**Four-wheel drive robot platform: product brief**

**Who needs it**
- Research groups, inspection crews and schools that need a radio-controlled ground vehicle to carry their own equipment.
- We build to order, one customer at a time, 60 a year. Some will ask for another deck length or width, so a change of size must not need new tooling.

**What it does**
- Carries 22.7 kg on a flat deck of at least 500 x 400 mm, with its top no more than 200 mm above the ground.
- Drives at 1.8 m/s on level ground.
- Turns on the spot inside a 1.2 m circle, fully loaded, on tarmac.
- Climbs a 1:12 access ramp fully loaded.
- Drives for 30 minutes on level ground on one charge.

**Size and mass**
- Passes an 800 mm door: no more than 800 mm wide and 800 mm long.
- No more than 300 mm high without payload.
- At least 70 mm of ground clearance.
- No more than 40 kg without payload, so that two people can lift it into a van.

**Power and interfaces**
- 24 V on board, about 420 W drawn at rated drive load.
- Charges from our 24 V, 2 A charger with its 5.5 x 2.1 mm plug.
- Works with a 2.4 GHz transmitter.

**Environment**
- Grass, gravel and car parks, dry weather, damp ground. Water that gets in must run out. No IP rating is asked for.

**Safety**
- A stop control that a bystander can strike, and that payload can't bury. It must brake the vehicle, not let it coast.
- Loss of radio signal must also brake it.

**Cost**
- Selling price about $2,800; parts and labour no more than $1,500.

## Design

**What the ground asks of each wheel**

I take 33 kg for the platform. With payload that is 55.7 kg, or 546 N: 137 N a wheel, and 273 N when it rocks onto two diagonal wheels.

Turning on the spot sizes the drive. With the inner front wheel steered 40 degrees on this wheelbase and track, the outer front wheel would run on a circle about 2.6 m across, so the 1.2 m circle rules steering out. I fix the wheels and steer by skidding. In a pivot the friction forces lie on lines through the robot's centre, so each wheel must pull 0.7 x 137 x 470/784 = 57 N at a friction of 0.7. On a 127 mm radius that is 7.3 N m. A wheelbase stretched to the 800 mm length limit would raise it to about 8 N m, so I keep 469.9 mm between axles and 628 mm between wheels.

Level running on soft ground takes about 1.5 N m a wheel. The 1:12 ramp adds 546 x 0.083 = 45 N in all, which makes 2.9 N m a wheel.

**Wheel size against belly height**

The frame hangs 35 mm below the axle line, and its screw heads another 3.3 mm. A 200 mm wheel would leave 62 mm underneath. A 300 mm wheel reaches the height limit and raises the pivot torque to 8.6 N m. A bought 10 inch pneumatic wheel with a traction tread leaves 89 mm under the screw heads and 81 mm under the hub flanges. Its split rim can be opened only when it is off the robot, because the rim nuts face the frame.

**A motor for each wheel**

Two motors with chains would each have to give 14.6 N m in the pivot, and the chains would need room along both sides of the bay. Four gear motors make four equal drives, with nothing to tension when a customer wants a longer deck.

A motor that held 7.3 N m at full speed would give 7.3 x 14.2 = 104 W. Four would use up the 420 W before any losses. I choose 50 W brushed motors with a 26:1 planetary gearbox. They turn at 140 rpm running light, or 1.86 m/s on the tyre's free radius. The winding for 136 rpm would give 1.81 m/s there, and only 1.79 m/s on a rolling radius 1 mm smaller. They give 2.7 N m without pause, 4.4 N m for 15 minutes and 13 N m at stall. The pivot is a short overload at about 7 A a motor.

Price decides the controller: one two-channel unit at 25 A a channel, with the two motors of a side in parallel, not four separate controllers. It holds two stalled motors to 24 A. It limits each channel by its hotter motor: 12 A for 5 seconds, 7.2 A for a minute, 4.5 A for 15 minutes, then 3 A.

**Keeping the wheel's load off the gearbox**

A wheel bolted to the gearbox would put 273 N on a shaft allowed 200 N. So each wheel has its own axle in a double-row angular contact bearing, 20 x 47 x 20.6 mm, and a size 14 jaw coupling passes the torque. The spider is rated for 12.5 N m and 25 N m peak.

The bearing's middle is 83 mm inboard of the wheel's. On two diagonal wheels the moment there is 273 N x 83 mm plus 153 N of side force x 127 mm, or 42 N m. That puts 54 MPa into the 20 mm axle. At the root of the 16 mm spigot in the hub flange it is 22 N m and 56 MPa. S355 bar of this thickness yields at 345 MPa and welds well to the flange.

A second bearing would hold the axle straighter. One double-row bearing costs less and keeps the housing to 75 mm. The price is tilt, estimated at 0.14 degrees in the worst turn, which the coupling must absorb.

**Two tubes that are wall, beam and motor case**

Motors on brackets in the bay would take the space that batteries and electronics need. I put each pair back to back in a standard 4 x 3 x 1/8 inch 6061-T6 tube, one across each end. A motor and its plug reach 41 mm from the axis, and the tube's inner wall is at 47.6 mm. The bay between the tubes stays clear at 483 x 368 mm.

Each drive is built on the bench around a 6061-T6 housing. The housing slides in from the tube's end with 6.8 mm of height to spare, and four M6 screws from below hold it. The gearbox and bearing seats are bored in one set-up, because the coupling tolerates little offset.

Rails, floor and gussets are 3 mm 5052 sheet, laser-cut and welded to the tubes. Floor tabs set the rails in the jig. For another deck size we saw the tubes to another length and change the cutting files. No press tool or mould is needed.

**A low deck over the batteries**

Two 12 V, 9 Ah lead-acid blocks in series suit the price. Level running takes about 1.9 A a motor, so half an hour uses 3.8 Ah. Stood upright, 94 mm high, they would lift the lid's screw heads to 203 mm. On their sides, 65 mm high, they leave those heads at 174 mm.

The lid is 2.3 mm 5052, 582 x 489 mm, with a folded lip at each end and four M6 screws. It would sag in the middle, so the battery brackets stop 0.6 mm under it and carry it once it is loaded.

**Stopping**

A button on the deck could be buried by payload, and one that faced up behind it would be covered by payload that overhangs the rear edge. So the button faces backward on a post behind the deck, with its middle 205 mm above the ground. The post is folded from 3 mm sheet and welded onto a hood on the rear wall. It rises 60 mm above the lid's screw heads and holds payload off, and one open side lets a spanner reach the button's nut. The button stays 4 mm inside the tyres' line. Opening the contact cuts the controller's supply and drops two relays, which short the motors so that they brake. Without a signal the receiver commands neutral, and neutral brakes too.

**Wiring**

A 40 A fuse sits in the link between the batteries. Supply and controller leads are 12 AWG, and motor leads 16 AWG with keyed plugs. The motor leads leave each tube through the middle one of three windows in its inner wall, which also let heat out. No cable crosses a moving joint.

**Assembly and service**

1. Press studs and standoffs into the floor and nuts into the gussets, then weld the frame.
2. Build each drive on the bench, slide it in and screw it from below.
3. Fit the stop button, controller and power board, then the batteries, and put the fuses in last.
4. Bolt on the inflated wheels, test with them off the ground, and close the lid.

With the lid off, a drive comes out again after its wheel, its motor plug and four screws.

**Check against the brief**

- Payload 22.7 kg: to be tested, for the lid's sag and the bearing's tilt. With the load centred on the deck, the axles see 56 MPa of bending in the worst turn, against a yield of 345 MPa. Fatigue at the hub's weld and the frame's stress must still be worked out.
- Deck: met, for 500 x 400 mm at no more than 200 mm. It is 582 x 489 mm, flat but for four screw heads 3.3 mm high, and 174 mm high over them. Their nuts sit 34 mm from the rails, which leaves 401 mm of width clear; at 43 mm the heads would leave only 383 mm.
- Speed 1.8 m/s: not shown, and probably missed. On a straight line from 140 rpm running light to 106 rpm at 4.4 N m, the motor turns 128 rpm at 1.5 N m, or 1.71 m/s on the tyre's free radius. Unless the maker's curve shows 138 rpm there, we need a faster winding. At 2 bar a wheel's 137 N flattens about 7 cm² of tyre, a squash of some 2 mm.
- Turn inside 1.2 m: met on size, 1.02 m at most across the corners; torque on tarmac to be tested. At a friction of 0.7 it is there for up to a minute. At 0.9 the wheels need 9.4 N m, which the current limits allow for only 5 seconds; if a full turn takes longer, it needs a stronger gear motor.
- Ramp 1:12: met for 15 minutes at a time. Fully loaded, anything over 4 degrees can't be climbed without pause.
- 30 minutes' driving: to be tested.
- Width, length, height: met as drawn, 721, 724 and 254 mm against 800, 800 and 300 mm; the width must be checked again once the brakes are chosen.
- Ground clearance: met, 81 mm at the hub flanges against 70 mm.
- Mass: met by estimate, 33 kg against 40 kg; weigh the first one.
- 24 V and 420 W: met for the motors, 4 x 4.5 A x 24 V = 432 W, which is 3% over. The coils of the brakes named below come on top, so the total must be worked out again.
- Charger and radio: met, with a matching jack and a 2.4 GHz receiver.
- Drainage: met on level ground, with holes in the floor's corners and one under the middle of each tube. On a side slope some water stays in a tube's lower end until the robot stands level, so each tube needs a drain at both ends too, which isn't in the model yet. The lid has no gasket, so heavy rain gets in.
- Grass, gravel and damp ground: to be tested. The 1.5 N m a wheel is an estimate, and must be measured on each.
- Stop control and signal loss: both brake by design, to be tested; missed on a slope. Payload that overhangs the deck's rear edge meets the post and leaves the button free. There is no holding brake, and on a 20 degree slope the loaded robot creeps at an estimated 0.5 m/s. Spring-applied brakes must hold the motors at neutral and after a stop; their torque has to be worked out, and they take some of the 79 mm of width in hand. The model below doesn't have these brakes yet, and they must be in it before release.
- Changes of size without tooling: met for a longer or wider deck. A shorter one has to be laid out first, as batteries and stops take 311 of the bay's 368 mm. A narrower one is missed, because the motors already stand back to back. May today's width plus the brakes' room be the least we offer, or must we find shorter motors?
- Cost: not costed, so the $1,500 for parts and labour stays open until the labour and every piece, the brakes included, are priced before release. It guided the single bearing, the lead-acid batteries and the shared controller.

The coupling's side load on the gearbox, estimated at 75 N in the worst turn, needs a test before the first delivery.

design.py (build123d, millimetres) builds the pieces and their assembly, and ends with product, the parts list, where each made piece names the folder of its shop programs. Its other words: bodies: what moves as one, the first standing still; joins: how the copies of a body hold; joints: a tree, each at 0 in the pose drawn; rolls: how it runs on the floor; cables: drawn only; order: each copy with the way it comes from, and how far; show: about six seconds of the product at work; along: threaded on before the wire is fixed; carries: the load of its use; yearly: how many are made in a year; spec: the ratings, loads, sizes and flows of such a product; drives: what moves each axis; tools: tool points with their payload. Part 1 of 2:

FILE: design.py
"""Skid-steered four-wheel platform: a welded aluminium frame with a gear motor for each wheel. Forward is -Y."""

import math

from build123d import *


UP = (Align.CENTER, Align.CENTER, Align.MIN)
DOWN = (Align.CENTER, Align.CENTER, Align.MAX)
CUT = Mode.SUBTRACT
PITCH = {3: 0.5, 4: 0.7, 5: 0.8, 6: 1.0, 8: 1.25}
CLEAR = {3: 3.4, 5: 5.5, 6: 6.6, 8: 9.0}
DRILL_POINT = 0.3

# Layout
TYRE_R = 127
TRACK = 628
WHEELBASE = 469.9
WIDTH = 489
AXLE_Z = TYRE_R
AXLE_DROP = 3  # below the middle of the frame
FRAME_Z = AXLE_Z + AXLE_DROP
CORNERS = {"front left": (-1, -1), "front right": (1, -1), "rear right": (1, 1), "rear left": (-1, 1)}
HUB_TURN = (-3, 0, 10, 0)
TREAD_TURN = (0, 0, 17, 20)

# Frame
PLATE = 3.04
SHEET = 2.28
BEND_R = 2.5
TUBE_W, TUBE_H, TUBE_WALL, TUBE_R = 101.6, 76.2, 3.175, 0.5  # 4 x 3 x 1/8 inch tube, section
BAY_W, BAY_L = WIDTH - 2 * PLATE, WHEELBASE - TUBE_W
TUBE_L, RAIL_LAP = BAY_W, 2  # the rails lap over the ends of the tubes' inner walls
BELLY_Z, DECK_Z = FRAME_Z - TUBE_H / 2, FRAME_Z + TUBE_H / 2
FLOOR_Z = BELLY_Z + PLATE
WINDOW, WINDOW_R, WINDOW_PITCH = (80, 44), 12, 110  # they open each tube to the bay, for the motors' plugs and their heat
DRAIN_D, DRAINS = CLEAR[6], (BAY_W - 30, BAY_L - 30)  # in the floor's corners and under each tube
TAB_W, TAB_PITCH, TAB_PLAY = 30, 110, 0.2  # floor tabs in the rails
GUSSET_LEG, GUSSET_TIP, GUSSET_NOSE, GUSSET_NUT = 110, 8, 6, 34
CLINCH_HOLE = 8.7  # for an M6 clinch nut

# Lid
LID_L, LID_LIP = 582, 24
LID_SCREWS = [(side * (BAY_W / 2 - GUSSET_NUT), end * (BAY_L / 2 - GUSSET_NUT)) for side, end in CORNERS.values()]

# Gear motor: the front face of the 52 mm planetary series
MOTOR_X = 166  # the two motors of a tube stand back to back
GEARBOX_D, GEARBOX_L = 52, 68.5
CAN_D, CAN_L = 54, 92
PILOT_D, PILOT_H, PILOT_PLAY = 32, 3, 0.04
MOTOR_PCD, MOTOR_THREAD = 40, 10
SHAFT_D, SHAFT_OUT, SHAFT_IN = 12, 28, 20
KEY, KEY_L, KEY_AT, KEY_SUNK = 4, 16, 17, 2.5  # DIN 6885 A 4 x 4 x 16
LEAD_BACK, LEAD_SUNK = 148, 1  # the socket on the can
LEAD_X = MOTOR_X - LEAD_BACK

# A size 14 jaw coupling passes the gearbox's torque to the axle, and keeps the wheel's load off the gearbox
COUPLING_D, COUPLING_GAP, JAW_L = 30, 13, 11.5
SPIDER_W, SPIDER_CORE, SPIDER_BORE, SPIDER_LEG, SPIDER_SQUEEZE = 10, 14.6, 8, 8, 0.1
COUPLING_X = MOTOR_X + SHAFT_OUT
STUB_D, STUB_L, STUB_PLAY = 14, 11, 0.02
AXLE_KEY, AXLE_KEY_L, AXLE_KEY_SUNK, AXLE_KEY_ANGLE = 5, 10, 3, 90  # DIN 6885 AB 5 x 5 x 10
KEY_PLAY, SET_SCREW_L = 0.3, 5
MOTOR_HUB = {"bore": SHAFT_D, "length": 18.5, "key": KEY, "key top": SHAFT_D / 2 - KEY_SUNK + KEY, "screw": SHAFT_OUT - KEY_AT}
AXLE_HUB = {"bore": STUB_D, "length": STUB_L, "key": AXLE_KEY, "key top": STUB_D / 2 - AXLE_KEY_SUNK + AXLE_KEY, "screw": STUB_L / 2}

# The bearing housing carries gearbox and bearing in two seats that are bored in line; it slides in the tube and stands on its floor
BLOCK_W, BLOCK_H, BLOCK_L = 76.2, 63, TUBE_L / 2 - MOTOR_X  # from 3 x 2 1/2 inch bar
BLOCK_FOOT = TUBE_H / 2 - TUBE_WALL - AXLE_DROP
BLOCK_RISE = BLOCK_H / 2 - BLOCK_FOOT
BLOCK_SCREW_Z, BLOCK_SCREW_Y, BLOCK_THREAD, BLOCK_DRILL = (6, 65), 30, 15, 19
BLOCK_SCREW_X = [MOTOR_X + z for z in BLOCK_SCREW_Z]
LEAD_IN, EDGE = 1, 0.5
MOTOR_WALL, POCKET, POCKET_R = 12, (58, 37), 10
POCKET_Z = MOTOR_WALL + POCKET[1] / 2
BEARING_BORE, BEARING_D, BEARING_W = 20, 47, 20.6  # 3204-2RS
HOUSING_SEAT_D, SHOULDER_D = 46.99, 41  # the seat is M7
BEARING_X = TUBE_L / 2 - BEARING_W
END_GAP = 0.5  # between the end plate and the rail, the lid and the tube's edges
END_PLATE, END_SCREW_Y, END_THREAD, END_DRILL = (TUBE_W - RAIL_LAP - 2 * END_GAP, TUBE_H - 2 * END_GAP), 32, 11, 14

# Wheel: a two-piece 4 inch rim with a 4.10/3.50-4 tyre
RIM_T, RIM_SEAT_R, RIM_HALF, RIM_FLANGE_R, RIM_CURL, RIM_BORE = 2, 50.8, 25, 61, 5, 16.2
WHEEL_PCD, RIM_HOLE = 71.4, 8.5
RIM_STUD_PCD, RIM_STUD_L = 82, 10  # four M5 studs, welded to the outer half, keep the rim shut when the wheel is off
CROWN_R, PLY, INNER_TUBE_WALL = 116.5, 5, 1.2
CARCASS_ARCS = ((CROWN_R, 7), (32, 83), (26, 55))  # crown, shoulder, sidewall: radius and angle
BEAD_TOE = 18
RIB = ((68, 32), (66, 34), (67, 36.5), (70, 36))
LUGS = 12
LUG_FOOT = ((-50, 28), (-35, 27), (27, -8), (2, -27), (-34, -1), (-50, 0))  # across the tread and along it, at the root
LUG_FLANK = 12
LUG_SHOULDER_R, LUG_ROOT_R, TREAD_W, TREAD_CROWN = 116, 90, 80, 12
VENT_HAIRS, VENT_HAIR = ((113, 9, 38), (112, 18, 38)), (0.7, 0.5, 9)  # left by the tyre mould's vents
WALL_RING, WALL_HAIR = ((95, 39), (96, 40.8), (98, 40), (98, 38)), (97, 37.5)  # the mould's ring round the sidewall, and its vents
CROWN_SEAM = ((CROWN_R - 1, -0.5), (CROWN_R + 0.7, -0.3), (CROWN_R + 0.7, 0.3), (CROWN_R - 1, 0.5))  # where the mould's halves part
LUG_DIMPLE, LUG_DIMPLE_R = (109, 13.5, 38.5), (2.6, 4.6)
VALVE_ANGLE, VALVE_Z, VALVE_D, VALVE_KNEE, VALVE_TILT, VALVE_NECK, VALVE_L = 135, 13, 7, 43, 30, 9, 11
VALVE_SHANK = (4, 5)

# Axle and hub
HUB_T, HUB_CORNER, HUB_BORE, HUB_NOTCH = 7.94, 10, 16, 6  # a straight driver reaches the end plate's screws through the notches
HUB_X = TRACK / 2 - RIM_T - HUB_T
AXLE_X = COUPLING_X + COUPLING_GAP
AXLE_BAR_D, AXLE_D, AXLE_SEAT_D, AXLE_LEAD_D = 24, 20, 20.01, 19.8  # the seat is ground k5
SPIGOT_D, SPIGOT_L = HUB_BORE - 0.04, 14
AXLE_SHOULDER = HUB_X - AXLE_X
AXLE_L = AXLE_SHOULDER + SPIGOT_L
SEAT_FROM, SEAT_L = BEARING_X - AXLE_X, 22
AXLE_GROOVE_D, AXLE_GROOVE_W, AXLE_CLIP_T = 19, 1.3, 1.2  # DIN 471 20 x 1.2
COLLAR_D, COLLAR_L, COLLAR_BORE = 32, 15, 20.1  # it passes over the bearing seat
COLLAR_NOSE_D, COLLAR_NOSE_L, COLLAR_SCREW_AT = 26, 3.5, 9.25
AXLE_STEP = SEAT_FROM + BEARING_W + COLLAR_L  # the bearing is pressed on until the collar meets this shoulder

# Batteries lie on their sides; under a payload the lid comes to rest on their brackets
BATTERY = (94, 151, 65)
BATTERY_TAB, BATTERY_TAB_RISE = (8, 6.3, 0.8), 5.6  # F2 tabs, parallel to the battery's top
BATTERY_TAB_AT = (BATTERY[1] / 2 - 15, 22)
RECEPTACLE, CONTACT_GRIP = (20, 9, 5), 0.04  # plugs, tabs and blades are this much thicker than their sockets
PAD, LID_GAP = (80, 110, 8), 0.6
SHIM, SHIM_BEVEL, SHIM_ROOM, SHIM_DROP = (36, 14, 3), 5, 2, 13.5  # soft bevelled strips inside the legs and the stop take up the battery's tolerance
BRACKET_W, BRACKET_H, BRACKET_IN = 60, DECK_Z - LID_GAP - FLOOR_Z, BATTERY[0] + 2 * SHIM_ROOM
BATTERY_Z = FLOOR_Z + BRACKET_H - SHEET - BATTERY[2] / 2
POLE_X = BATTERY[0] / 2 + BATTERY_TAB_RISE
BRACKET_Y = 87.5  # its legs stand 11 clear of the leads
BRACKET_FOOT, BRACKET_SLOT, BRACKET_STUD_X, BRACKET_STUD_Y = 26, (10, 6), 65, 18
STOP_W, STOP_IN, STOP_H = 40, BATTERY[1] + SHIM_ROOM - BRACKET_Y, 22
BRACKET_STUDS = [(side * BRACKET_STUD_X, end * BRACKET_Y + k * BRACKET_STUD_Y) for end in (-1, 1) for side in (-1, 1) for k in (-1, 1)]

# The main fuse lies in the link between the batteries
LINK_X, LINK_HOLDER, LINK_EAR, LINK_EAR_T = 82, (20, 44, 26), 29, 3
LINK_STUDS = [(LINK_X, end * LINK_EAR) for end in (-1, 1)]
MAXI_BODY, MAXI_BLADE, MAXI_PITCH, MAXI_SEAT = (8.9, 29.2, 21.6), (0.8, 8, 12.7), 16.3, 18  # ISO 8820-3 type E

# Power board, in its own coordinates
BOARD, BOARD_T, BOARD_R, BOARD_AT = (120, 120), 1.6, 4, (157, -35)
BOARD_HOLE, BOARD_HOLES = 3.2, [*[(side * u, v) for side in (-1, 1) for u, v in ((44, -54), (45, -17), (44, 54))], (-20, -28), (-20, 24)]
STANDOFF_D, STANDOFF_L = 4.2, 10
BOARD_Z = BELLY_Z + STANDOFF_L
BOARD_TOP = BOARD_Z + BOARD_T
CHANNEL_U, XT_WALL = 43, 0.7  # each channel has a brake relay, and two motors' sockets to the left of its middle
XT60 = {"pitch": 7.2, "hole": 4.5, "body": (15.5, 8, 16), "grip": 8}
XT30 = {"pitch": 5.0, "hole": 1.8, "body": (10.2, 5.2, 10), "grip": 5}
BATTERY_SOCKET = (0, -28)  # the only XT60, so that the battery's plug fits nowhere else
LOOM_SOCKET, LOOM_BODY, LOOM_BODY_V, LOOM_WALL, LOOM_PLUG_TOP = (0, 47), (63.8, 11.6, 25), 1.2, 1.2, 39  # Mini-Fit Sr, 6 way, to the controller
LOOM_WAYS = [(k - 2.5) * 10 for k in range(6)]
LOOM_PINS = [*[(u, v, 2.8) for u in LOOM_WAYS for v in (0, 4.4)], *[(side * 30.73, 4.05, 3) for side in (-1, 1)]]
MOTOR_SOCKET_U = -8
MOTOR_SOCKETS = {name: (side * CHANNEL_U + MOTOR_SOCKET_U, -34 if end < 0 else -4) for name, (side, end) in CORNERS.items()}
MOTOR_SOCKET_TURN = {name: 90 + 90 * side for name, (side, end) in CORNERS.items()}  # the right motors face the other way, so their poles are swapped
PANEL_SOCKET, PANEL_PITCH, PANEL_PIN, PANEL_HOLE, PANEL_PLUG_TOP = (-18, -52), 3.96, 1.1, 1.7, 16
PANEL_PINS = [(k - 1.5) * PANEL_PITCH for k in range(4)]
SENSOR_SOCKET, SENSOR_PITCH, SENSOR_HOLE, SENSOR_PLUG_TOP = (22, -52), 2.5, 0.95, 10  # JST XH, 5 way: the motors' currents, to the controller
SENSOR_BODY, SENSOR_BODY_V, SENSOR_WALL = (14.9, 5.75, 7), -0.5, 0.8
SENSOR_PINS = [(k - 2) * SENSOR_PITCH for k in range(5)]
RELAY_AT, RELAY_BODY, RELAY_PLAY = (7, 3), (29, 29, 26.5), 0.4
# ISO 7588 maxi, place and section of each blade: 30 stands square to 87, and parallel to the coil's two
RELAY_BLADES = {"87": ((0, 8), (9.5, 1.2)), "30": ((0, -9.9), (1.2, 9.5)), "86": ((8.4, 0), (0.8, 6.3)), "85": ((-8.4, 0), (0.8, 6.3))}
RELAY_SLOTS = {pin: [size + RELAY_PLAY * (3 if size == max(blade) else 1) for size in blade] for pin, (_, blade) in RELAY_BLADES.items()}
BRAKE_RELAYS, BRAKE_BODY = [(side * CHANNEL_U, 22) for side in (-1, 1)], (31.8, 27.4, 20)
# L90S, place and hole of each pin: common, break contact, make contact and coil
BRAKE_PINS = {"11": (-3.26, -9.4, 1.6), "12": (-13.4, 8.4, 1.6), "14": (-5.8, 8.4, 1.6), "A1": (9.4, -5.6, 1.1), "A2": (9.4, 4.6, 1.1)}
FUSE_AT = (0, -42)
FUSE_PITCH, FUSE_HOLDER, FUSE_BLADE = 9.2, (20, 6, 17.5), (5.2, 0.65, 6.5)  # ISO 8820-3 type C blades
FUSE_BODY, FUSE_SEAT, FUSE_HEAD = (18.5, 4, 10), 9.3, (19.1, 5.1, 2.3)
FUSE_PINS = ((-FUSE_PITCH / 2, 0, 2.0), (FUSE_PITCH / 2, 0, 2.0), (0, -1.2, 2.4))

# Controller, receiver and panel parts
CONTROLLER, CONTROLLER_AT = (80, 65, 4), (150, 95)
CONTROLLER_HOLES = [(side * 35, end * 27) for side, end in CORNERS.values()]
POWER_TERMINALS, POWER_TERMINAL_Z = [(k - 2.5) * 8.25 for k in range(6)], 11
SIGNAL_TERMINALS, SIGNAL_TERMINAL_Z = [(k - 4) * 3.5 for k in range(9)], 9
TERMINAL_DEPTH = 5
RECEIVER, RECEIVER_AT, RECEIVER_PAD = (26, 45, 14), (218, 50), 2
SERVO_PLUG, SERVO_SUNK, SERVO_PITCH = (10.2, 14, 2.6), 7, 2.54
JACK_Y, ANTENNA_Y, JACK_HOLE, ANTENNA_HOLE = -60, 10, 8.2, 6.5
CLIP_X, CLIP_LOOP = (55, 165), (10, 17)

# The stop button faces backward on a post that holds payload off; the post stands on a hood that is welded to the rear wall
REAR_Y = (WHEELBASE + TUBE_W) / 2
HOOD, HOOD_Z, HOOD_R, HOOD_GAP, HOOD_RELIEF = (64, 60, 46), 139, 4, 0.5, 2
POST = (44, 95, 46)  # folded like the hood and stood on edge: along the robot, up and across
SWITCH_OUT, SWITCH_UP, SWITCH_HOLE, SWITCH_DEPTH = 30, 66, 16.3, 16
SWITCH_SOCKET = {"pitch": 4, "body": (11, 7, 8), "grip": 8}
GROMMET_DROP, GROMMET_HOLE, GROMMET_BORE, GROMMET_LIP = 16.5, 8, 4, 1.5


# Shared features


def polar(radius, angle):
    return radius * math.cos(math.radians(angle)), radius * math.sin(math.radians(angle))


def turned(*outline):
    """A solid of revolution about Z, from (radius, height) corners."""
    with BuildPart(mode=Mode.PRIVATE) as body:
        with BuildSketch(Plane.XZ):
            Polygon(*outline, align=None)
        revolve(axis=Axis.Z)
    return body.part


def tapped_hole(d, thread, drilled):
    """A blind tapped hole, from z = 0 down."""
    core = d - PITCH[d]
    return turned((0, 0), (0, -drilled - DRILL_POINT * core), (core / 2, -drilled), (core / 2, -thread), (d / 2, -thread), (d / 2, 0))


def hexagon(flats, height, z=0.0):
    """A hexagon with both ends chamfered, standing at z."""
    corner, edge = flats / math.sqrt(3), flats / 16
    with BuildPart(mode=Mode.PRIVATE) as body:
        with BuildSketch(Plane.XY.offset(z)):
            RegularPolygon(flats / 2, 6, major_radius=False)
        extrude(amount=height)
        add(turned((0, z), (flats / 2, z), (corner + 0.1, z + edge), (corner + 0.1, z + height - edge), (flats / 2, z + height), (0, z + height)), mode=Mode.INTERSECT)
    return body.part


def shank(d, length):
    tip = min(0.12 * d, 0.6)
    return turned((0, 0), (0, -length), (d / 2 - tip, -length), (d / 2, tip - length), (d / 2, 0))


def hex_socket(flats, top, depth):
    with BuildPart(mode=Mode.PRIVATE) as body:
        with BuildSketch(Plane.XY.offset(top)):
            RegularPolygon(flats / 2, 6, major_radius=False)
        extrude(amount=-depth)
    return body.part


# Frame


def make_cross_tube():
    """End wall and mount of two drives. X runs along it, +Y faces the bay."""
    with BuildPart() as tube:
        with BuildSketch(Plane.YZ):
            RectangleRounded(TUBE_W, TUBE_H, TUBE_R)
            Rectangle(TUBE_W - 2 * TUBE_WALL, TUBE_H - 2 * TUBE_WALL, mode=CUT)
        extrude(amount=TUBE_L / 2, both=True)
        with BuildSketch(Plane.XY):
            RectangleRounded(*WINDOW, WINDOW_R)
        extrude(amount=TUBE_H, mode=CUT)
        with BuildSketch(Plane.XY):
            Circle(DRAIN_D / 2)
            for x in BLOCK_SCREW_X:
                with GridLocations(2 * x, 2 * BLOCK_SCREW_Y, 2, 2):
                    Circle(CLEAR[6] / 2)
        extrude(amount=-TUBE_H, mode=CUT)
        with BuildSketch(Plane.XZ):
            with GridLocations(WINDOW_PITCH, 0, 3, 1):
                RectangleRounded(*WINDOW, WINDOW_R)
        extrude(amount=-TUBE_W, mode=CUT)
    return tube.part


def make_switch_tube():
    """The rear cross tube, with a hole for the stop button's lead in its outer wall"""
    blank = make_cross_tube()
    with BuildPart() as tube:
        add(blank)
        with BuildSketch(Plane.XZ):
            with Locations((0, -GROMMET_DROP)):
                Circle(GROMMET_HOLE / 2)
        extrude(amount=TUBE_W, mode=CUT)
    return tube.part


def folded_hood(size):
    """A shelf at z = 0 with three skirts; it is open below and at y = 0."""
    (width, depth, height), bend = size, HOOD_R + PLATE
    with BuildPart() as hood:
        with BuildSketch(Plane.XZ):
            with BuildLine():
                for inset, radius in ((0, bend), (PLATE, HOOD_R)):
                    x = width / 2 - inset
                    FilletPolyline((-x, -height), (-x, -inset), (x, -inset), (x, -height), radius=radius)
                for way in (-1, 1):
                    Line((way * width / 2, -height), (way * (width / 2 - PLATE), -height))
            make_face()
        extrude(amount=bend - depth)
        with BuildSketch(Plane.YZ):
            with BuildLine():
                for inset, radius in ((0, bend), (PLATE, HOOD_R)):
                    FilletPolyline((0, -inset), (depth - inset, -inset), (depth - inset, -height), radius=radius)
                Line((0, 0), (0, -PLATE))
                Line((depth, -height), (depth - PLATE, -height))
            make_face()
        extrude(amount=width / 2 - bend, both=True)
        # Below the bends the skirts close the corners, so that a blow on the rear one is borne by the other two
        with BuildSketch(Plane.XY.offset(-height)):
            with GridLocations(width - PLATE, 0, 2, 1):
                Rectangle(PLATE, depth - PLATE - HOOD_GAP, align=(Align.CENTER, Align.MIN))
            with Locations((0, depth - PLATE / 2)):
                Rectangle(width, PLATE)
        extrude(amount=height - bend - HOOD_RELIEF)
    return hood.part


def make_switch_hood():
    """The post's foot, with a hole for the stop button's lead. The wall is at y = 0"""
    blank = folded_hood(HOOD)
    with BuildPart() as hood:
        add(blank)
        with Locations((0, SWITCH_OUT)):
            Hole(GROMMET_HOLE / 2)
    return hood.part


def make_switch_post():
    """It stands on y = 0, with the button in the skirt toward +X; it is open toward -Z, for the button's nut and plug."""
    blank = folded_hood(POST)
    with BuildPart() as post:
        add(blank)
        with Locations(Plane((POST[0] / 2, SWITCH_UP, -POST[2] / 2), z_dir=(1, 0, 0))):
            Cylinder(SWITCH_HOLE / 2, 3 * PLATE, mode=CUT)
    return post.part


def make_side_rail():
    with BuildPart() as rail:
        with BuildSketch():
            Rectangle(BAY_L + 2 * RAIL_LAP, TUBE_H)
            with Locations((0, (PLATE - TUBE_H) / 2)), GridLocations(TAB_PITCH, 0, 3, 1):
                Rectangle(TAB_W + TAB_PLAY, PLATE, mode=CUT)
        extrude(amount=PLATE)
    return rail.part


def make_switch_rail():
    """The right rail, with the holes for charge jack and antenna"""
    blank = make_side_rail()
    with BuildPart() as rail:
        add(blank)
        with BuildSketch():
            with Locations((JACK_Y, 0)):
                Circle(JACK_HOLE / 2)
            with Locations((ANTENNA_Y, 0)):
                Circle(ANTENNA_HOLE / 2)
        extrude(amount=PLATE, mode=CUT)
    return rail.part


def shifted(points, by):
    return [(x + by[0], y + by[1]) for x, y in points]


STANDOFFS, CONTROLLER_STUDS = shifted(BOARD_HOLES, BOARD_AT), shifted(CONTROLLER_HOLES, CONTROLLER_AT)
FLOOR_HOLES = {5: BRACKET_STUDS + LINK_STUDS, STANDOFF_D: STANDOFFS, 3: CONTROLLER_STUDS}


def make_floor():
    with BuildPart() as floor:
        with BuildSketch():
            Rectangle(BAY_W, BAY_L)
            with GridLocations(0, TAB_PITCH, 1, 3):
                Rectangle(WIDTH, TAB_W)
        extrude(amount=PLATE)
        for d, places in FLOOR_HOLES.items():
            with Locations(*places):
                Hole(d / 2)
        with GridLocations(*DRAINS, 2, 2):
            Hole(DRAIN_D / 2)
    return floor.part


def make_gusset():
    """Braces a corner of the bay and carries a lid nut; the corner is at the origin."""
    with BuildPart() as gusset:
        with BuildSketch():
            Polygon((GUSSET_NOSE, 0), (GUSSET_LEG - GUSSET_TIP, 0), (GUSSET_LEG - GUSSET_TIP, GUSSET_TIP),
                    (GUSSET_TIP, GUSSET_LEG - GUSSET_TIP), (0, GUSSET_LEG - GUSSET_TIP), (0, GUSSET_NOSE), align=None)
        extrude(amount=PLATE)
        with Locations((GUSSET_NUT, GUSSET_NUT)):
            Hole(CLINCH_HOLE / 2)
    return gusset.part


def make_lid():
    """The underside of the deck is at z = 0."""
    with BuildPart() as lid:
        with BuildSketch(Plane.YZ):
            with BuildLine():
                end, edge = LID_L / 2 - SHEET, SHEET - LID_LIP
                FilletPolyline((-end, edge), (-end, 0), (end, 0), (end, edge), radius=BEND_R)
                FilletPolyline((-LID_L / 2, edge), (-LID_L / 2, SHEET), (LID_L / 2, SHEET), (LID_L / 2, edge), radius=BEND_R + SHEET)
                for way in (-1, 1):
                    Line((way * end, edge), (way * LID_L / 2, edge))
            make_face()
        extrude(amount=WIDTH / 2, both=True)
        with Locations(*LID_SCREWS):
            Hole(CLEAR[6] / 2)
    return lid.part


def make_battery_bracket():
    """A hat over the battery, with an end stop toward +Y; the feet stand on z = 0."""
    leg, top = BRACKET_IN / 2, BRACKET_H - SHEET
    with BuildPart() as bracket:
        with BuildSketch(Plane.XZ):
            with BuildLine():
                toe = leg + SHEET + BRACKET_FOOT
                Polyline((0, top), (leg, top), (leg, 0), (toe, 0), (toe, SHEET), (leg + SHEET, SHEET), (leg + SHEET, BRACKET_H), (0, BRACKET_H), close=True)
            half = make_face()
            corner = lambda *places: [v for v in half.vertices() if any(math.dist((v.X, v.Y), p) < 0.01 for p in places)]
            half = fillet(corner((leg, top), (leg + SHEET, SHEET)), BEND_R)
            fillet(corner((leg, 0), (leg + SHEET, BRACKET_H)), BEND_R + SHEET)
            mirror(about=Plane.YZ)
        extrude(amount=BRACKET_W / 2, both=True)
        with BuildSketch(Plane.YZ):
            with BuildLine():
                edge = BRACKET_H - STOP_H
                FilletPolyline((0, top), (STOP_IN, top), (STOP_IN, edge), radius=BEND_R)
                FilletPolyline((0, BRACKET_H), (STOP_IN + SHEET, BRACKET_H), (STOP_IN + SHEET, edge), radius=BEND_R + SHEET)
                Line((0, top), (0, BRACKET_H))
                Line((STOP_IN, edge), (STOP_IN + SHEET, edge))
            make_face()
        extrude(amount=STOP_W / 2, both=True)
        with BuildSketch():
            with GridLocations(2 * BRACKET_STUD_X, 2 * BRACKET_STUD_Y, 2, 2):
                SlotOverall(*BRACKET_SLOT, rotation=90)
        extrude(amount=SHEET, mode=CUT)
    return bracket.part


def make_battery_pad():
    """Drawn free; the bracket squeezes it by a third."""
    with BuildPart() as pad:
        with BuildSketch():
            RectangleRounded(*PAD[:2], 5)
        extrude(amount=PAD[2])
    return pad.part


SHIM_SECTION = [(-SHIM[1] / 2, 0), (SHIM[1] / 2, 0), (SHIM[1] / 2, EDGE), (SHIM[1] / 2 - SHIM_BEVEL, SHIM[2]), (SHIM_BEVEL - SHIM[1] / 2, SHIM[2]), (-SHIM[1] / 2, EDGE)]


def make_battery_shim():
    """Soft sponge strip, drawn free; its bevel leads the bracket over the battery."""
    with BuildPart() as shim:
        with BuildSketch(Plane.YZ):
            Polygon(*SHIM_SECTION, align=None)
        extrude(amount=SHIM[0] / 2, both=True)
    return shim.part


# Drive: Z runs outward along the axle, Y is up


def make_bearing_housing():
    """The gearbox bears on z = 0. Its screws go in through the pocket, and are driven through notches in the bearing's shoulder."""
    foot_hole, end_hole = tapped_hole(6, BLOCK_THREAD, BLOCK_DRILL), tapped_hole(5, END_THREAD, END_DRILL)
    with BuildPart() as housing:
        with BuildSketch():
            with Locations((0, BLOCK_RISE)):
                Rectangle(BLOCK_W, BLOCK_H)
        extrude(amount=BLOCK_L)
        with BuildSketch(Plane.XZ):
            with Locations((0, POCKET_Z)):
                RectangleRounded(*POCKET, POCKET_R)
        extrude(amount=BLOCK_H, both=True, mode=CUT)
        Hole(PILOT_D / 2)
        with Locations((0, 0, BLOCK_L)):
            Cylinder(HOUSING_SEAT_D / 2, BEARING_W, align=DOWN, mode=CUT)
            Cylinder(SHOULDER_D / 2, BLOCK_L - POCKET_Z, align=DOWN, mode=CUT)
        chamfer(housing.faces().sort_by(Axis.Z)[0].outer_wire().edges(), LEAD_IN)
        for end in (0, -1):
            chamfer(housing.faces().sort_by(Axis.Z)[end].inner_wires()[0].edges(), EDGE)
        with PolarLocations(MOTOR_PCD / 2, 4, 45):
            Hole(CLEAR[5] / 2)
        with Locations(*[Plane((way * BLOCK_SCREW_Y, -BLOCK_FOOT, z), z_dir=(0, -1, 0)) for way in (-1, 1) for z in BLOCK_SCREW_Z]):
            add(foot_hole, mode=CUT)
        with Locations((0, 0, BLOCK_L)), GridLocations(2 * END_SCREW_Y, 0, 2, 1):
            add(end_hole, mode=CUT)
    return housing.part


def make_end_plate():
    """Keeps the bearing in its seat, closes the tube's end and stops on it; the rail lies toward -X."""
    with BuildPart() as plate:
        with BuildSketch():
            with Locations((RAIL_LAP / 2, AXLE_DROP)):
                RectangleRounded(*END_PLATE, 1)
        extrude(amount=PLATE)
        Hole(SHOULDER_D / 2)
        with GridLocations(2 * END_SCREW_Y, 0, 2, 1):
            Hole(CLEAR[5] / 2)
    return plate.part


def axle_key_seat():
    """Round toward the bearing and square at the axle's end, on the side of +X."""
    with BuildPart(mode=Mode.PRIVATE) as body:
        with BuildSketch(Plane.YZ.offset(STUB_D / 2 - AXLE_KEY_SUNK)):
            Rectangle(AXLE_KEY, AXLE_KEY_L - AXLE_KEY / 2, align=(Align.CENTER, Align.MIN))
            with Locations((0, AXLE_KEY_L - AXLE_KEY / 2)):
                Circle(AXLE_KEY / 2)
        extrude(amount=AXLE_KEY)
    return body.part


def make_axle():
    """z = 0 is the keyed stub, which takes the coupling's hub up to a shoulder."""
    stub, lead, seat, neck, bar, spigot = (STUB_D - STUB_PLAY) / 2, AXLE_LEAD_D / 2, AXLE_SEAT_D / 2, AXLE_D / 2, AXLE_BAR_D / 2, SPIGOT_D / 2
    groove, keyway = SEAT_FROM - AXLE_GROOVE_W, axle_key_seat()
    with BuildPart() as axle:
        with BuildSketch(Plane.XZ):
            Polygon((0, 0), (stub - EDGE, 0), (stub, EDGE), (stub, STUB_L),
                    (lead - EDGE, STUB_L), (lead, STUB_L + EDGE), (lead, groove), (AXLE_GROOVE_D / 2, groove), (AXLE_GROOVE_D / 2, SEAT_FROM),
                    (seat, SEAT_FROM), (seat, SEAT_FROM + SEAT_L), (neck, SEAT_FROM + SEAT_L), (neck, AXLE_STEP), (bar, AXLE_STEP), (bar, AXLE_SHOULDER),
                    (spigot, AXLE_SHOULDER), (spigot, AXLE_L - LEAD_IN), (spigot - LEAD_IN, AXLE_L), (0, AXLE_L), align=None)
        revolve(axis=Axis.Z)
        add(keyway, mode=CUT)
    return axle.part


def make_axle_key():
    return axle_key_seat()


def make_coupling_hub(kind):
    """Two jaws stand on z = 0; keyway and set screw lie toward +X."""
    with BuildPart() as hub:
        Cylinder(COUPLING_D / 2, kind["length"], align=DOWN)
        with BuildSketch():
            with GridLocations(0, (COUPLING_D + SPIDER_LEG) * math.sqrt(2), 1, 2):
                Rectangle(COUPLING_D, COUPLING_D, rotation=45)
            Circle(COUPLING_D / 2, mode=Mode.INTERSECT)
            Circle(SPIDER_CORE / 2, mode=CUT)
        extrude(amount=JAW_L)
        chamfer(hub.edges().group_by(Axis.Z)[-1], EDGE)
        Hole(kind["bore"] / 2)
        Box(kind["key top"] + KEY_PLAY, kind["key"], kind["length"], align=(Align.MIN, Align.CENTER, Align.MAX), mode=CUT)
        with Locations(Plane.YZ.shift_origin((0, 0, -kind["screw"]))):
            Cylinder(4 / 2, COUPLING_D, align=UP, mode=CUT)
    return hub.part


def make_coupling_spider():
    """Drawn free; the jaws squeeze its four legs."""
    with BuildPart() as spider:
        with BuildSketch():
            with PolarLocations(0, 2, 45, 180):
                Rectangle(COUPLING_D, SPIDER_LEG + SPIDER_SQUEEZE)
            Circle(COUPLING_D / 2 - EDGE, mode=Mode.INTERSECT)
            Circle(SPIDER_CORE / 2)
            Circle(SPIDER_BORE / 2, mode=CUT)
        extrude(amount=SPIDER_W / 2, both=True)
    return spider.part


def make_hub_flange():
    """Bolts screwed through it from behind serve as the wheel's studs."""
    side = WHEEL_PCD / math.sqrt(2) + 2 * HUB_CORNER
    with BuildPart() as flange:
        with BuildSketch():
            RectangleRounded(side, side, HUB_CORNER, rotation=45)
            with PolarLocations(side / 2, 4, 45):
                Circle(HUB_NOTCH, mode=CUT)
        extrude(amount=HUB_T)
        Hole(HUB_BORE / 2)
        chamfer(flange.faces().sort_by(Axis.Z)[0].inner_wires()[0].edges(), EDGE)
        with PolarLocations(WHEEL_PCD / 2, 4):
            Hole(8 / 2)
    return flange.part


def make_axle_collar():
    """Its nose, at z = 0, bears on the inner ring alone."""
    bore, nose, rim = COLLAR_BORE / 2, COLLAR_NOSE_D / 2, COLLAR_D / 2
    with BuildPart() as collar:
        with BuildSketch(Plane.XZ):
            Polygon((bore + EDGE, 0), (nose, 0), (nose, COLLAR_NOSE_L), (rim - EDGE, COLLAR_NOSE_L), (rim, COLLAR_NOSE_L + EDGE), (rim, COLLAR_L - EDGE),
                    (rim - EDGE, COLLAR_L), (bore + EDGE, COLLAR_L), (bore, COLLAR_L - EDGE), (bore, EDGE), align=None)
        revolve(axis=Axis.Z)
        with Locations(Plane.YZ.shift_origin((0, 0, COLLAR_SCREW_AT))):
            Cylinder(6 / 2, COLLAR_D, align=UP, mode=CUT)
    return collar.part


CAN_SOCKET = Location(Plane.YZ.shift_origin((0, 0, -LEAD_BACK)).offset(CAN_D / 2 - LEAD_SUNK))


def make_gear_motor():
    """Front flange, ring gear, adapter, can and brush cap; its keyed socket faces +X."""
    ring, can, pilot, back = GEARBOX_D / 2, CAN_D / 2, (PILOT_D - PILOT_PLAY) / 2, -GEARBOX_L - CAN_L
    seam = lambda r, z: ((r, z - 0.4), (r - 0.4, z), (r, z + 0.4))
    shell, mouth = socket_shell(XT30)
    with BuildPart() as motor:
        with BuildSketch(Plane.XZ):
            Polygon((0, back - 3), (9, back - 3), (10, back), (can - 1, back), (can, back + 1), *seam(can, back + 6), (can, -GEARBOX_L - 1.5), (ring - 0.5, -GEARBOX_L),
                    (ring, -GEARBOX_L + 0.5), *seam(ring, -55), *seam(ring, -13), (ring, -0.5), (ring - 0.5, 0), (pilot, 0), (pilot, PILOT_H - 0.3),
                    (pilot - 0.3, PILOT_H), (13, PILOT_H), (13, PILOT_H - 0.6), (SHAFT_D / 2 + 0.03, PILOT_H - 0.6), (SHAFT_D / 2 + 0.03, -SHAFT_IN), (0, -SHAFT_IN), align=None)
        revolve(axis=Axis.Z)
        with PolarLocations(MOTOR_PCD / 2, 4, 45):
            Cylinder(5 / 2, MOTOR_THREAD, align=DOWN, mode=CUT)
        with Locations(*[Plane((*polar(ring, angle), z), z_dir=(*polar(1, angle), 0)) for angle in range(0, 360, 90) for z in (-18, -50)]):
            Cylinder(2.5, 1.6, mode=CUT)
        with Locations(CAN_SOCKET):
            add(shell)
            add(mouth, mode=CUT)
        with Locations((0, 0, back)), GridLocations(0, 40, 1, 2):
            Cylinder(3.5, 2.4, align=DOWN)
    return motor.part


def key_seat(depth):
    with BuildPart(mode=Mode.PRIVATE) as body:
        with BuildSketch(Plane.YZ.offset(SHAFT_D / 2 - KEY_SUNK)):
            with Locations((0, KEY_AT)):
                SlotOverall(KEY_L, KEY, rotation=90)
        extrude(amount=depth)
    return body.part


def make_gear_motor_shaft():
    seat, r = key_seat(KEY), SHAFT_D / 2 - 0.005
    with BuildPart() as shaft:
        with Locations((0, 0, -SHAFT_IN)):
            Cylinder(r, SHAFT_IN + SHAFT_OUT, align=UP)
        chamfer(shaft.edges().sort_by(Axis.Z)[-1], EDGE)
        add(seat, mode=CUT)
    return shaft.part


def make_key():
    return key_seat(KEY)


def make_bearing_inner_ring():
    with BuildPart() as ring:
        Cylinder(29 / 2, BEARING_W, align=UP)
        Hole(BEARING_BORE / 2)
    return ring.part


def make_bearing_outer_ring():
    with BuildPart() as ring:
        Cylinder(BEARING_D / 2, BEARING_W, align=UP)
        chamfer(ring.edges().filter_by(GeomType.CIRCLE), 0.3)
        Hole(29.4 / 2)
    return ring.part


def make_axle_circlip():
    outer, eye_r, eye_angle = 23.6, 11.5, 18
    with BuildPart() as clip:
        with BuildSketch():
            Circle(outer / 2)
            Circle(AXLE_GROOVE_D / 2, mode=CUT)
            with Locations((0, outer / 2)):
                Rectangle(3, outer / 2, mode=CUT)
            with Locations(polar(eye_r, 90 - eye_angle), polar(eye_r, 90 + eye_angle)):
                Circle(1.8)
                Circle(0.9, mode=CUT)
        extrude(amount=-AXLE_CLIP_T)
    return clip.part


# Wheel: Z runs along the axle, from the wheel's middle


def carcass_section(depth, *bead):
    """The tyre's section, depth under its skin, closed through the bead's corners."""
    with BuildSketch(mode=Mode.PRIVATE) as section:
        with BuildLine():
            at, heading = (CROWN_R - depth, 0), (0, 1)
            for radius, angle in CARCASS_ARCS:
                arc = JernArc(at, heading, radius - depth, angle)
                at, heading = arc @ 1, arc % 1
            Polyline(at, *bead, (bead[-1][0], 0))
            mirror(about=Plane.XZ)
        make_face()
    return Plane.XZ * section.sketch


def air_section(depth):
    return carcass_section(PLY + depth, (RIM_SEAT_R + 5, BEAD_TOE + 1 - depth), (RIM_SEAT_R + depth, BEAD_TOE - depth))


def lug_bar(side):
    """One bar of the chevron, from that side's shoulder to just past the middle."""
    with BuildPart(mode=Mode.PRIVATE) as lug:
        root = Plane.YZ.offset(LUG_ROOT_R)
        with BuildSketch(root):
            Polygon(*[(along, -side * across) for across, along in LUG_FOOT[::side]], align=None)
        extrude(amount=TYRE_R - LUG_ROOT_R + 1)
        draft(lug.faces().sort_by(Axis.X)[1:-1], root, LUG_FLANK)
        with BuildSketch(Plane.XZ.rotated((0, 0, 180))):
            with BuildLine():
                crown = CenterArc((0, 0), TYRE_R, -TREAD_CROWN, 2 * TREAD_CROWN)
                edge = TREAD_W / 2
                Polyline(crown @ 1, (LUG_SHOULDER_R, edge), (RIM_FLANGE_R, edge), (RIM_FLANGE_R, -edge), (LUG_SHOULDER_R, -edge), crown @ 0)
            make_face()
        revolve(axis=Axis.Z, mode=Mode.INTERSECT)
        with Locations(Plane((*LUG_DIMPLE[:2], side * LUG_DIMPLE[2]), z_dir=(0, 0, side))):
            Cone(*LUG_DIMPLE_R, 4, align=UP, mode=CUT)
        with Locations(*[Plane((r, along, side * across), z_dir=(0.7, 0.1, side)) for r, along, across in VENT_HAIRS]):
            Cone(*VENT_HAIR, align=UP)
    return lug.part


def make_tyre():
    lugs = lug_bar(-1), lug_bar(1)
    skin = carcass_section(0, (RIM_FLANGE_R + 0.4, RIM_HALF + 2.6), (RIM_FLANGE_R - 2, RIM_HALF), (RIM_SEAT_R + 3, RIM_HALF), (RIM_SEAT_R, RIM_HALF - 3))
    air = air_section(0)
    with BuildPart() as tyre:
        revolve(skin, Axis.Z)
        add([lugs[k % 2].rotate(Axis.Z, k * 180 / LUGS, transform=True) for k in range(2 * LUGS)])
        add([turned(*[(r, way * z) for r, z in ring]) for ring in (RIB, WALL_RING) for way in (-1, 1)])
        add(turned(*CROWN_SEAM))
        with PolarLocations(0, 2 * LUGS, 90 / LUGS), Locations(*[Plane((WALL_HAIR[0], 0, way * WALL_HAIR[1]), z_dir=(0.3, 0, way)) for way in (-1, 1)]):
            Cone(*VENT_HAIR, align=UP)
        revolve(air, Axis.Z, mode=CUT)
    return tyre.part


VALVE_ROOT = Plane((RIM_SEAT_R + INNER_TUBE_WALL / 2, 0, VALVE_Z), (0, 1, 0), (-1, 0, 0))
VALVE_WAY = Vector(-math.cos(math.radians(VALVE_TILT)), 0, math.sin(math.radians(VALVE_TILT)))
VALVE_TIP = Plane(Vector(VALVE_KNEE, 0, VALVE_Z) + VALVE_WAY * VALVE_NECK, (0, 1, 0), VALVE_WAY)


def make_inner_tube():
    """With the bent rubber stem of its valve, toward +X."""
    skin, air = air_section(0), air_section(INNER_TUBE_WALL)
    with BuildPart() as tube:
        revolve(skin, Axis.Z)
        with BuildLine():
            FilletPolyline(VALVE_ROOT.origin, (VALVE_KNEE, 0, VALVE_Z), VALVE_TIP.origin, radius=10)
        with BuildSketch(VALVE_ROOT):
            Circle(VALVE_D / 2)
        sweep()
        with Locations(VALVE_TIP):
            Cylinder(VALVE_SHANK[0] / 2, VALVE_SHANK[1], align=DOWN, mode=CUT)
        revolve(air, Axis.Z, mode=CUT)
    return tube.part


def make_valve():
    """Schrader valve, 8V1."""
    return turned((0, -VALVE_SHANK[1]), (VALVE_SHANK[0] / 2, -VALVE_SHANK[1]), (VALVE_SHANK[0] / 2, 0), (3.3, 0), (3.3, 1.5), (3.85, 2), (3.85, VALVE_L - 0.5), (3.35, VALVE_L), (2.4, VALVE_L), (2.4, VALVE_L - 3), (0, VALVE_L - 3))


def rim_half():
    with BuildPart() as rim:
        with BuildSketch(Plane.XZ):
            with BuildLine():
                mid = RIM_T / 2
                FilletPolyline((RIM_BORE / 2, mid), (RIM_SEAT_R - mid, mid), (RIM_SEAT_R - mid, RIM_HALF + mid),
                               (RIM_FLANGE_R - mid, RIM_HALF + mid), (RIM_FLANGE_R - mid, RIM_HALF + RIM_CURL), radius=3.5)
            trace(line_width=RIM_T)
        revolve(axis=Axis.Z)
        with PolarLocations(WHEEL_PCD / 2, 4):
            Hole(RIM_HOLE / 2)
    return rim.part


def make_inner_rim():
    blank = rim_half()
    with BuildPart() as rim:
        add(blank)
        with PolarLocations(RIM_STUD_PCD / 2, 4, 45):
            Hole(CLEAR[5] / 2)
    return rim.part


def make_outer_rim():
    blank, stud = rim_half(), shank(5, RIM_STUD_L)
    with BuildPart() as rim:
        add(blank)
        with PolarLocations(RIM_STUD_PCD / 2, 4, 45):
            add(stud)
        with Locations(Rot(0, 0, VALVE_ANGLE) * Location(VALVE_ROOT)):
            Cylinder(VALVE_D / 2 + 0.25, 6, align=UP, mode=CUT)
    return rim.part


# Electrics


def board_pins():
    """The holes (u, v, diameter) of the sockets, the fuse holder and the brake relays."""
    pins = [(u + way * kind["pitch"] / 2, v, kind["hole"]) for kind, places in ((XT60, [BATTERY_SOCKET]), (XT30, MOTOR_SOCKETS.values())) for u, v in places for way in (-1, 1)]
    pins += [(PANEL_SOCKET[0] + u, PANEL_SOCKET[1], PANEL_HOLE) for u in PANEL_PINS]
    pins += [(SENSOR_SOCKET[0] + u, SENSOR_SOCKET[1], SENSOR_HOLE) for u in SENSOR_PINS]
    for at, pattern in ((LOOM_SOCKET, LOOM_PINS), (FUSE_AT, FUSE_PINS), *[(at, BRAKE_PINS.values()) for at in BRAKE_RELAYS]):
        pins += [(at[0] + u, at[1] + v, d) for u, v, d in pattern]
    return pins


def make_power_board():
    with BuildPart() as board:
        with BuildSketch():
            RectangleRounded(*BOARD, BOARD_R)
            with Locations(*BOARD_HOLES):
                Circle(BOARD_HOLE / 2, mode=CUT)
            for u, v, d in board_pins():
                with Locations((u, v)):
                    Circle(d / 2, mode=CUT)
            for pin, (u, v) in RELAY_SLOTS.items():
                with Locations(RELAY_AT), Locations(RELAY_BLADES[pin][0]):
                    SlotOverall(max(u, v), min(u, v), rotation=90 * (v > u), mode=CUT)
        extrude(amount=BOARD_T)
    return board.part


def keyed_prism(kind, inset, z0, z1):
    """The XT outline: two corners are cut off on the minus side, so that the plug goes in one way only."""
    length, width = kind["body"][0] - 2 * inset, kind["body"][1] - 2 * inset
    with BuildPart(mode=Mode.PRIVATE) as body:
        with BuildSketch(Plane.XY.offset(z0)) as outline:
            Rectangle(length, width)
            chamfer(outline.vertices().group_by(Axis.X)[0], width / 3.5)
        extrude(amount=z1 - z0)
    return body.part


def socket_shell(kind):
    height = kind["body"][2]
    return keyed_prism(kind, 0, 0, height), keyed_prism(kind, XT_WALL, height / 2, height)


def make_socket(kind):
    shell, mouth = socket_shell(kind)
    with BuildPart() as socket:
        add(shell)
        add(mouth, mode=CUT)
        with GridLocations(kind["pitch"], 0, 2, 1):
            Cylinder(kind["hole"] / 2 - 0.1, BOARD_T + 1.5, align=DOWN)
    return socket.part


def make_plug(kind):
    """Drawn in its socket's coordinates."""
    height = kind["body"][2]
    nose, grip = keyed_prism(kind, XT_WALL - CONTACT_GRIP / 2, height / 2, height), keyed_prism(kind, 0, height, height + kind["grip"])
    with BuildPart() as plug:
        add([nose, grip])
    return plug.part


def loom_noses(grip):
    """One for each way; the first has a corner cut off, which keys the plug."""
    with BuildPart(mode=Mode.PRIVATE) as body:
        with BuildSketch(Plane.XY.offset(LOOM_BODY[2])) as outline:
            with Locations(*[(u, LOOM_BODY_V) for u in LOOM_WAYS]):
                Rectangle(8.4, LOOM_BODY[1] - 2 * LOOM_WALL + grip)
            chamfer(outline.vertices().group_by(Axis.X)[0].sort_by(Axis.Y)[0], 2)
        extrude(amount=-LOOM_BODY[2] / 2)
    return body.part


def make_loom_socket():
    mouths = loom_noses(0)
    with BuildPart() as socket:
        with Locations((0, LOOM_BODY_V, 0)):
            Box(*LOOM_BODY, align=UP)
        add(mouths, mode=CUT)
        for u, v, d in LOOM_PINS:
            with Locations((u, v)):
                Cylinder(d / 2 - 0.1, BOARD_T + 2, align=DOWN)
    return socket.part


def make_loom_plug():
    """Drawn in its socket's coordinates."""
    noses = loom_noses(CONTACT_GRIP)
    with BuildPart() as plug:
        with Locations((0, LOOM_BODY_V, LOOM_BODY[2])):
            Box(*LOOM_BODY[:2], LOOM_PLUG_TOP - LOOM_BODY[2], align=UP)
        add(noses)
    return plug.part


def make_panel_socket():
    """JST B4P-VH: a base, four pins and a wall that keys the plug."""
    with BuildPart() as socket:
        Box(4 * PANEL_PITCH, 7, 3, align=UP)
        with Locations((0, -4.2, 0)):
            Box(3 * PANEL_PITCH, 1.4, 9.5, align=UP)
        with Locations(*[(u, 0, -BOARD_T - 2) for u in PANEL_PINS]):
            Box(PANEL_PIN, PANEL_PIN, 14.5, align=UP)
    return socket.part


def make_panel_plug():
    with BuildPart() as plug:
        with Locations((0, 0, 3)):
            Box(4 * PANEL_PITCH, 7, PANEL_PLUG_TOP - 3, align=UP)
        with Locations(*[(u, 0, 3) for u in PANEL_PINS]):
            Box(PANEL_PIN, PANEL_PIN - CONTACT_GRIP, 9, align=UP, mode=CUT)
    return plug.part


def sensor_nose(grip):
    """Two ribs key the plug."""
    length, width, height = SENSOR_BODY
    with BuildPart(mode=Mode.PRIVATE) as body:
        with BuildSketch(Plane.XY.offset(height)):
            with Locations((0, SENSOR_BODY_V)):
                Rectangle(length - 2 * SENSOR_WALL, width - 2 * SENSOR_WALL + grip)
            with Locations(*[(u, SENSOR_BODY_V + width / 2 - SENSOR_WALL) for u in (SENSOR_PINS[0], SENSOR_PINS[-1])]):
                Rectangle(1, 2 * SENSOR_WALL)
        extrude(amount=2 - height)
    return body.part


def make_sensor_socket():
    mouth = sensor_nose(0)
    with BuildPart() as socket:
        with Locations((0, SENSOR_BODY_V, 0)):
            Box(*SENSOR_BODY, align=UP)
        add(mouth, mode=CUT)
        with Locations(*[(u, 0) for u in SENSOR_PINS]):
            Cylinder(SENSOR_HOLE / 2 - 0.1, BOARD_T + 2, align=DOWN)
    return socket.part


def make_sensor_plug():
    """Drawn in its socket's coordinates."""
    nose = sensor_nose(CONTACT_GRIP)
    with BuildPart() as plug:
        with Locations((0, SENSOR_BODY_V, SENSOR_BODY[2])):
            Box(*SENSOR_BODY[:2], SENSOR_PLUG_TOP - SENSOR_BODY[2], align=UP)
        add(nose)
    return plug.part


def make_brake_relay():
    with BuildPart() as relay:
        Box(*BRAKE_BODY, align=UP)
        fillet(relay.edges().filter_by(Axis.Z), 1.5)
        for u, v, d in BRAKE_PINS.values():
            with Locations((u, v)):
                Cylinder(d / 2 - 0.1, BOARD_T + 2, align=DOWN)
    return relay.part


def make_relay():
    with BuildPart() as relay:
        Box(*RELAY_BODY, align=UP)
        fillet(relay.edges().filter_by(Axis.Z), 1.5)
        for at, blade in RELAY_BLADES.values():
            with Locations(at):
                Box(*blade, BOARD_T + 2, align=DOWN)
    return relay.part


def make_fuse_holder():
    with BuildPart() as holder:
        with Locations((0, FUSE_PINS[2][1], 0)):
            Box(*FUSE_HOLDER, align=UP)
        with Locations((0, FUSE_PINS[2][1], FUSE_SEAT)):
            Box(FUSE_BODY[0] + 0.3, FUSE_BODY[1] + 0.3, FUSE_BODY[2], align=UP, mode=CUT)
        with Locations((0, FUSE_PINS[2][1], FUSE_SEAT)), GridLocations(FUSE_PITCH, 0, 2, 1):
            Box(FUSE_BLADE[0], FUSE_BLADE[1] - CONTACT_GRIP, FUSE_BLADE[2] + 0.5, align=DOWN, mode=CUT)
        for u, v, d in FUSE_PINS:
            with Locations((u, v)):
                Cylinder(d / 2 - 0.1, BOARD_T + 2, align=DOWN)
    return holder.part


def make_fuse():
    """Drawn in its holder's coordinates."""
    with BuildPart() as fuse:
        with Locations((0, FUSE_PINS[2][1], FUSE_SEAT)):
            Box(*FUSE_BODY, align=UP)
            with Locations((0, 0, FUSE_BODY[2])):
                Box(*FUSE_HEAD, align=UP)
            with GridLocations(FUSE_PITCH, 0, 2, 1):
                Box(*FUSE_BLADE, align=DOWN)
    return fuse.part

def make_link_holder():
    """It stands on two ears; a lead leaves each end."""
    with BuildPart() as holder:
        with BuildSketch():
            SlotOverall(2 * LINK_EAR + 14, 14, rotation=90)
            with GridLocations(0, 2 * LINK_EAR, 1, 2):
                Circle(CLEAR[5] / 2, mode=CUT)
        extrude(amount=LINK_EAR_T)
        with BuildSketch():
            RectangleRounded(*LINK_HOLDER[:2], 3)
        extrude(amount=LINK_HOLDER[2])
        with Locations((0, 0, MAXI_SEAT)):
            Box(MAXI_BODY[0] + 0.4, MAXI_BODY[1] + 0.4, MAXI_BODY[2], align=UP, mode=CUT)
            with GridLocations(0, MAXI_PITCH, 1, 2):
                Box(MAXI_BLADE[0] - CONTACT_GRIP, MAXI_BLADE[1], MAXI_BLADE[2] + 0.5, align=DOWN, mode=CUT)
    return holder.part


def make_main_fuse():
    """Drawn in its holder's coordinates."""
    with BuildPart() as fuse:
        with Locations((0, 0, MAXI_SEAT)):
            Box(*MAXI_BODY, align=UP)
            with GridLocations(0, MAXI_PITCH, 1, 2):
                Box(*MAXI_BLADE, align=DOWN)
    return fuse.part


def make_battery():
    """Lying, about its middle: its top faces +X, the tabs point to -Y, and the upper one is plus."""
    with BuildPart() as battery:
        Box(*BATTERY)
        fillet(battery.edges(), 3)
        with BuildSketch(Plane.YZ.offset(BATTERY[0] / 2 - 12)):
            Rectangle(BATTERY[1] + 2, BATTERY[2] + 2)
            RectangleRounded(BATTERY[1] - 1, BATTERY[2] - 1, 2.5, mode=CUT)
        extrude(amount=0.8, mode=CUT)
        length, width, thick = BATTERY_TAB
        with BuildSketch(*[Plane.XY.offset(way * BATTERY_TAB_AT[1]) for way in (-1, 1)]):
            foot, root, tip = BATTERY[0] / 2, BATTERY_TAB_AT[0] + 2, BATTERY_TAB_AT[0] - length
            under, over = POLE_X - thick / 2, POLE_X + thick / 2
            Polygon((foot, root), (under, root), (under, tip), (over, tip), (over, root + thick), (foot, root + thick), align=None)
        extrude(amount=width / 2, both=True)
    return battery.part


def make_receptacle():
    """Fits a 6.3 x 0.8 tab; its mouth is at x = 0."""
    with BuildPart() as receptacle:
        Box(RECEPTACLE[0] / 2 + 1, *RECEPTACLE[1:], align=(Align.MIN, Align.CENTER, Align.CENTER))
        with Locations(Plane.YZ.offset(RECEPTACLE[0] / 2)):
            Cylinder(3.2, RECEPTACLE[0] / 2, align=UP)
        Box(*BATTERY_TAB[:2], BATTERY_TAB[2] - CONTACT_GRIP, align=(Align.MIN, Align.CENTER, Align.CENTER), mode=CUT)
    return receptacle.part


def make_controller_heat_sink():
    with BuildPart() as sink:
        with BuildSketch():
            RectangleRounded(*CONTROLLER[:2], 3)
            with Locations(*CONTROLLER_HOLES):
                Circle(CLEAR[3] / 2, mode=CUT)
        extrude(amount=CONTROLLER[2])
        with Locations((0, 0, CONTROLLER[2])), GridLocations(69, 5, 2, 8):
            Box(11, 2, 14, align=UP)
    return sink.part


def make_controller_board():
    """Power terminals toward -Y (M1A, M1B, B-, B+, M2A, M2B), signal terminals toward +Y (A1, A2, 0 V, A3, A4 for the current sensors; 0 V, 5 V, S1, S2 for the receiver)."""
    top, edge = CONTROLLER[2] + 1.6, CONTROLLER[1] / 2
    with BuildPart() as board:
        with Locations((0, 0, CONTROLLER[2])):
            Box(56, CONTROLLER[1], 1.6, align=UP)
        for places, z, way, depth, d in ((POWER_TERMINALS, POWER_TERMINAL_Z, -1, 12, 4.5), (SIGNAL_TERMINALS, SIGNAL_TERMINAL_Z, 1, 7, 2)):
            pitch, height = places[1] - places[0], 2.6 * (z - top)
            with Locations((0, way * (edge - depth / 2), top)):
                Box(pitch * len(places), depth, height, align=UP)
            with Locations(*[Plane((x, way * edge, z), z_dir=(0, way, 0)) for x in places]):
                Cylinder(d / 2, TERMINAL_DEPTH, align=DOWN, mode=CUT)
            with Locations(*[(x, way * (edge - depth / 2), top + height) for x in places]):
                Cylinder(0.3 * pitch, 1.5, align=DOWN, mode=CUT)
        with Locations((0, -10, top)), GridLocations(15, 0, 2, 1):
            Cylinder(6.3, 16, align=UP)
        with Locations((0, 3, top)), GridLocations(44, 10, 2, 4):
            Box(10, 8, 4.4, align=UP)
        with Locations((-4, 16, top)):
            Box(16, 9, 5, align=UP)
        with Locations((4, 4, top)):
            Box(7, 7, 1.2, align=UP)
    return board.part


def make_receiver():
    """With its adhesive pad; the servo pins lie in a pocket toward +Y."""
    with BuildPart() as receiver:
        with Locations((0, 0, RECEIVER_PAD)):
            Box(*RECEIVER, align=UP)
        fillet(receiver.edges().filter_by(Axis.Z), 2)
        Box(RECEIVER[0] - 4, RECEIVER[1] - 6, RECEIVER_PAD, align=UP)
        with Locations((0, RECEIVER[1] / 2, SIGNAL_TERMINAL_Z)):
            Box(SERVO_PLUG[0], 2 * SERVO_SUNK, SERVO_PLUG[2] - CONTACT_GRIP, mode=CUT)
    return receiver.part


def make_servo_plug():
    with BuildPart() as plug:
        Box(*SERVO_PLUG)
    return plug.part


SWITCH_TAIL = Pos(0, 0, -SWITCH_DEPTH) * Rot(180, 0, 0)


def make_main_switch():
    """Mushroom button for a 16 mm hole: a blow latches it off, a twist lets it on again. The panel's face is at z = 0, and its tail is a keyed socket."""
    shell, mouth = socket_shell(SWITCH_SOCKET)
    with BuildPart() as switch:
        with BuildSketch(Plane.XZ) as outline:
            Polygon((0, -SWITCH_DEPTH), (7.5, -SWITCH_DEPTH), (7.5, -12), (8, -12), (8, 0), (11, 0), (11, 5), (8, 5), (8, 11), (20, 13), (20, 20.5), (0, 20.5), align=None)
            fillet(outline.vertices().group_by(Axis.Y)[-1].sort_by(Axis.X)[-1], 5)
        revolve(axis=Axis.Z)
        with Locations(SWITCH_TAIL):
            add(shell)
            add(mouth, mode=CUT)
    return switch.part


def make_grommet():
    """The wall's outer face is at z = 0."""
    bore, groove, lip, inside = GROMMET_BORE / 2, GROMMET_HOLE / 2, GROMMET_HOLE / 2 + GROMMET_LIP, -TUBE_WALL
    return turned((bore, GROMMET_LIP), (groove, GROMMET_LIP), (lip, EDGE), (lip, 0), (groove, 0),
                  (groove, inside), (lip, inside), (lip, inside - EDGE), (groove, inside - GROMMET_LIP), (bore, inside - GROMMET_LIP))


def make_charge_jack():
    return turned((0, -13), (3.25, -13), (3.25, -8), (4, -8), (4, 0), (5, 0), (5, 2), (2.8, 2), (2.8, -7), (1, -7), (1, 0), (0, 0))


def make_jack_cap():
    """A rubber bung for the jack's mouth, in the jack's coordinates."""
    return turned((1.3, -2), (2.9, -2), (2.9, 2), (6, 2), (6, 4), (5, 5), (0, 5), (0, 1), (1.3, 1))


def make_antenna():
    """A low button on a threaded stud; the panel's face is at z = 0."""
    with BuildPart() as antenna:
        Cylinder(19 / 2, 9, align=UP)
        fillet(antenna.edges().sort_by(Axis.Z)[-1], 5)
        Cylinder(6.35 / 2, 7, align=DOWN)
        Cylinder(3 / 2, 12, align=DOWN)
    return antenna.part


def make_cable_clip():
    """A saddle on an adhesive base; the wires run along X."""
    with BuildPart() as clip:
        with BuildSketch(Plane.YZ):
            with Locations((0, CLIP_LOOP[1] / 2 + 1.5)):
                RectangleRounded(CLIP_LOOP[0] + 3, CLIP_LOOP[1] + 3, 2.5)
                RectangleRounded(*CLIP_LOOP, 1, mode=CUT)
        extrude(amount=3, both=True)
        Box(19, 19, 2, align=UP)
    return clip.part


# Fasteners


def make_cap_screw(d, length, head, key):
    stem, socket = shank(d, length), hex_socket(key, d, 0.55 * d)
    with BuildPart() as screw:
        Cylinder(head / 2, d, align=UP)
        chamfer(screw.edges().sort_by(Axis.Z)[-1], 0.09 * d)
        add(stem)
        add(socket, mode=CUT)
    return screw.part
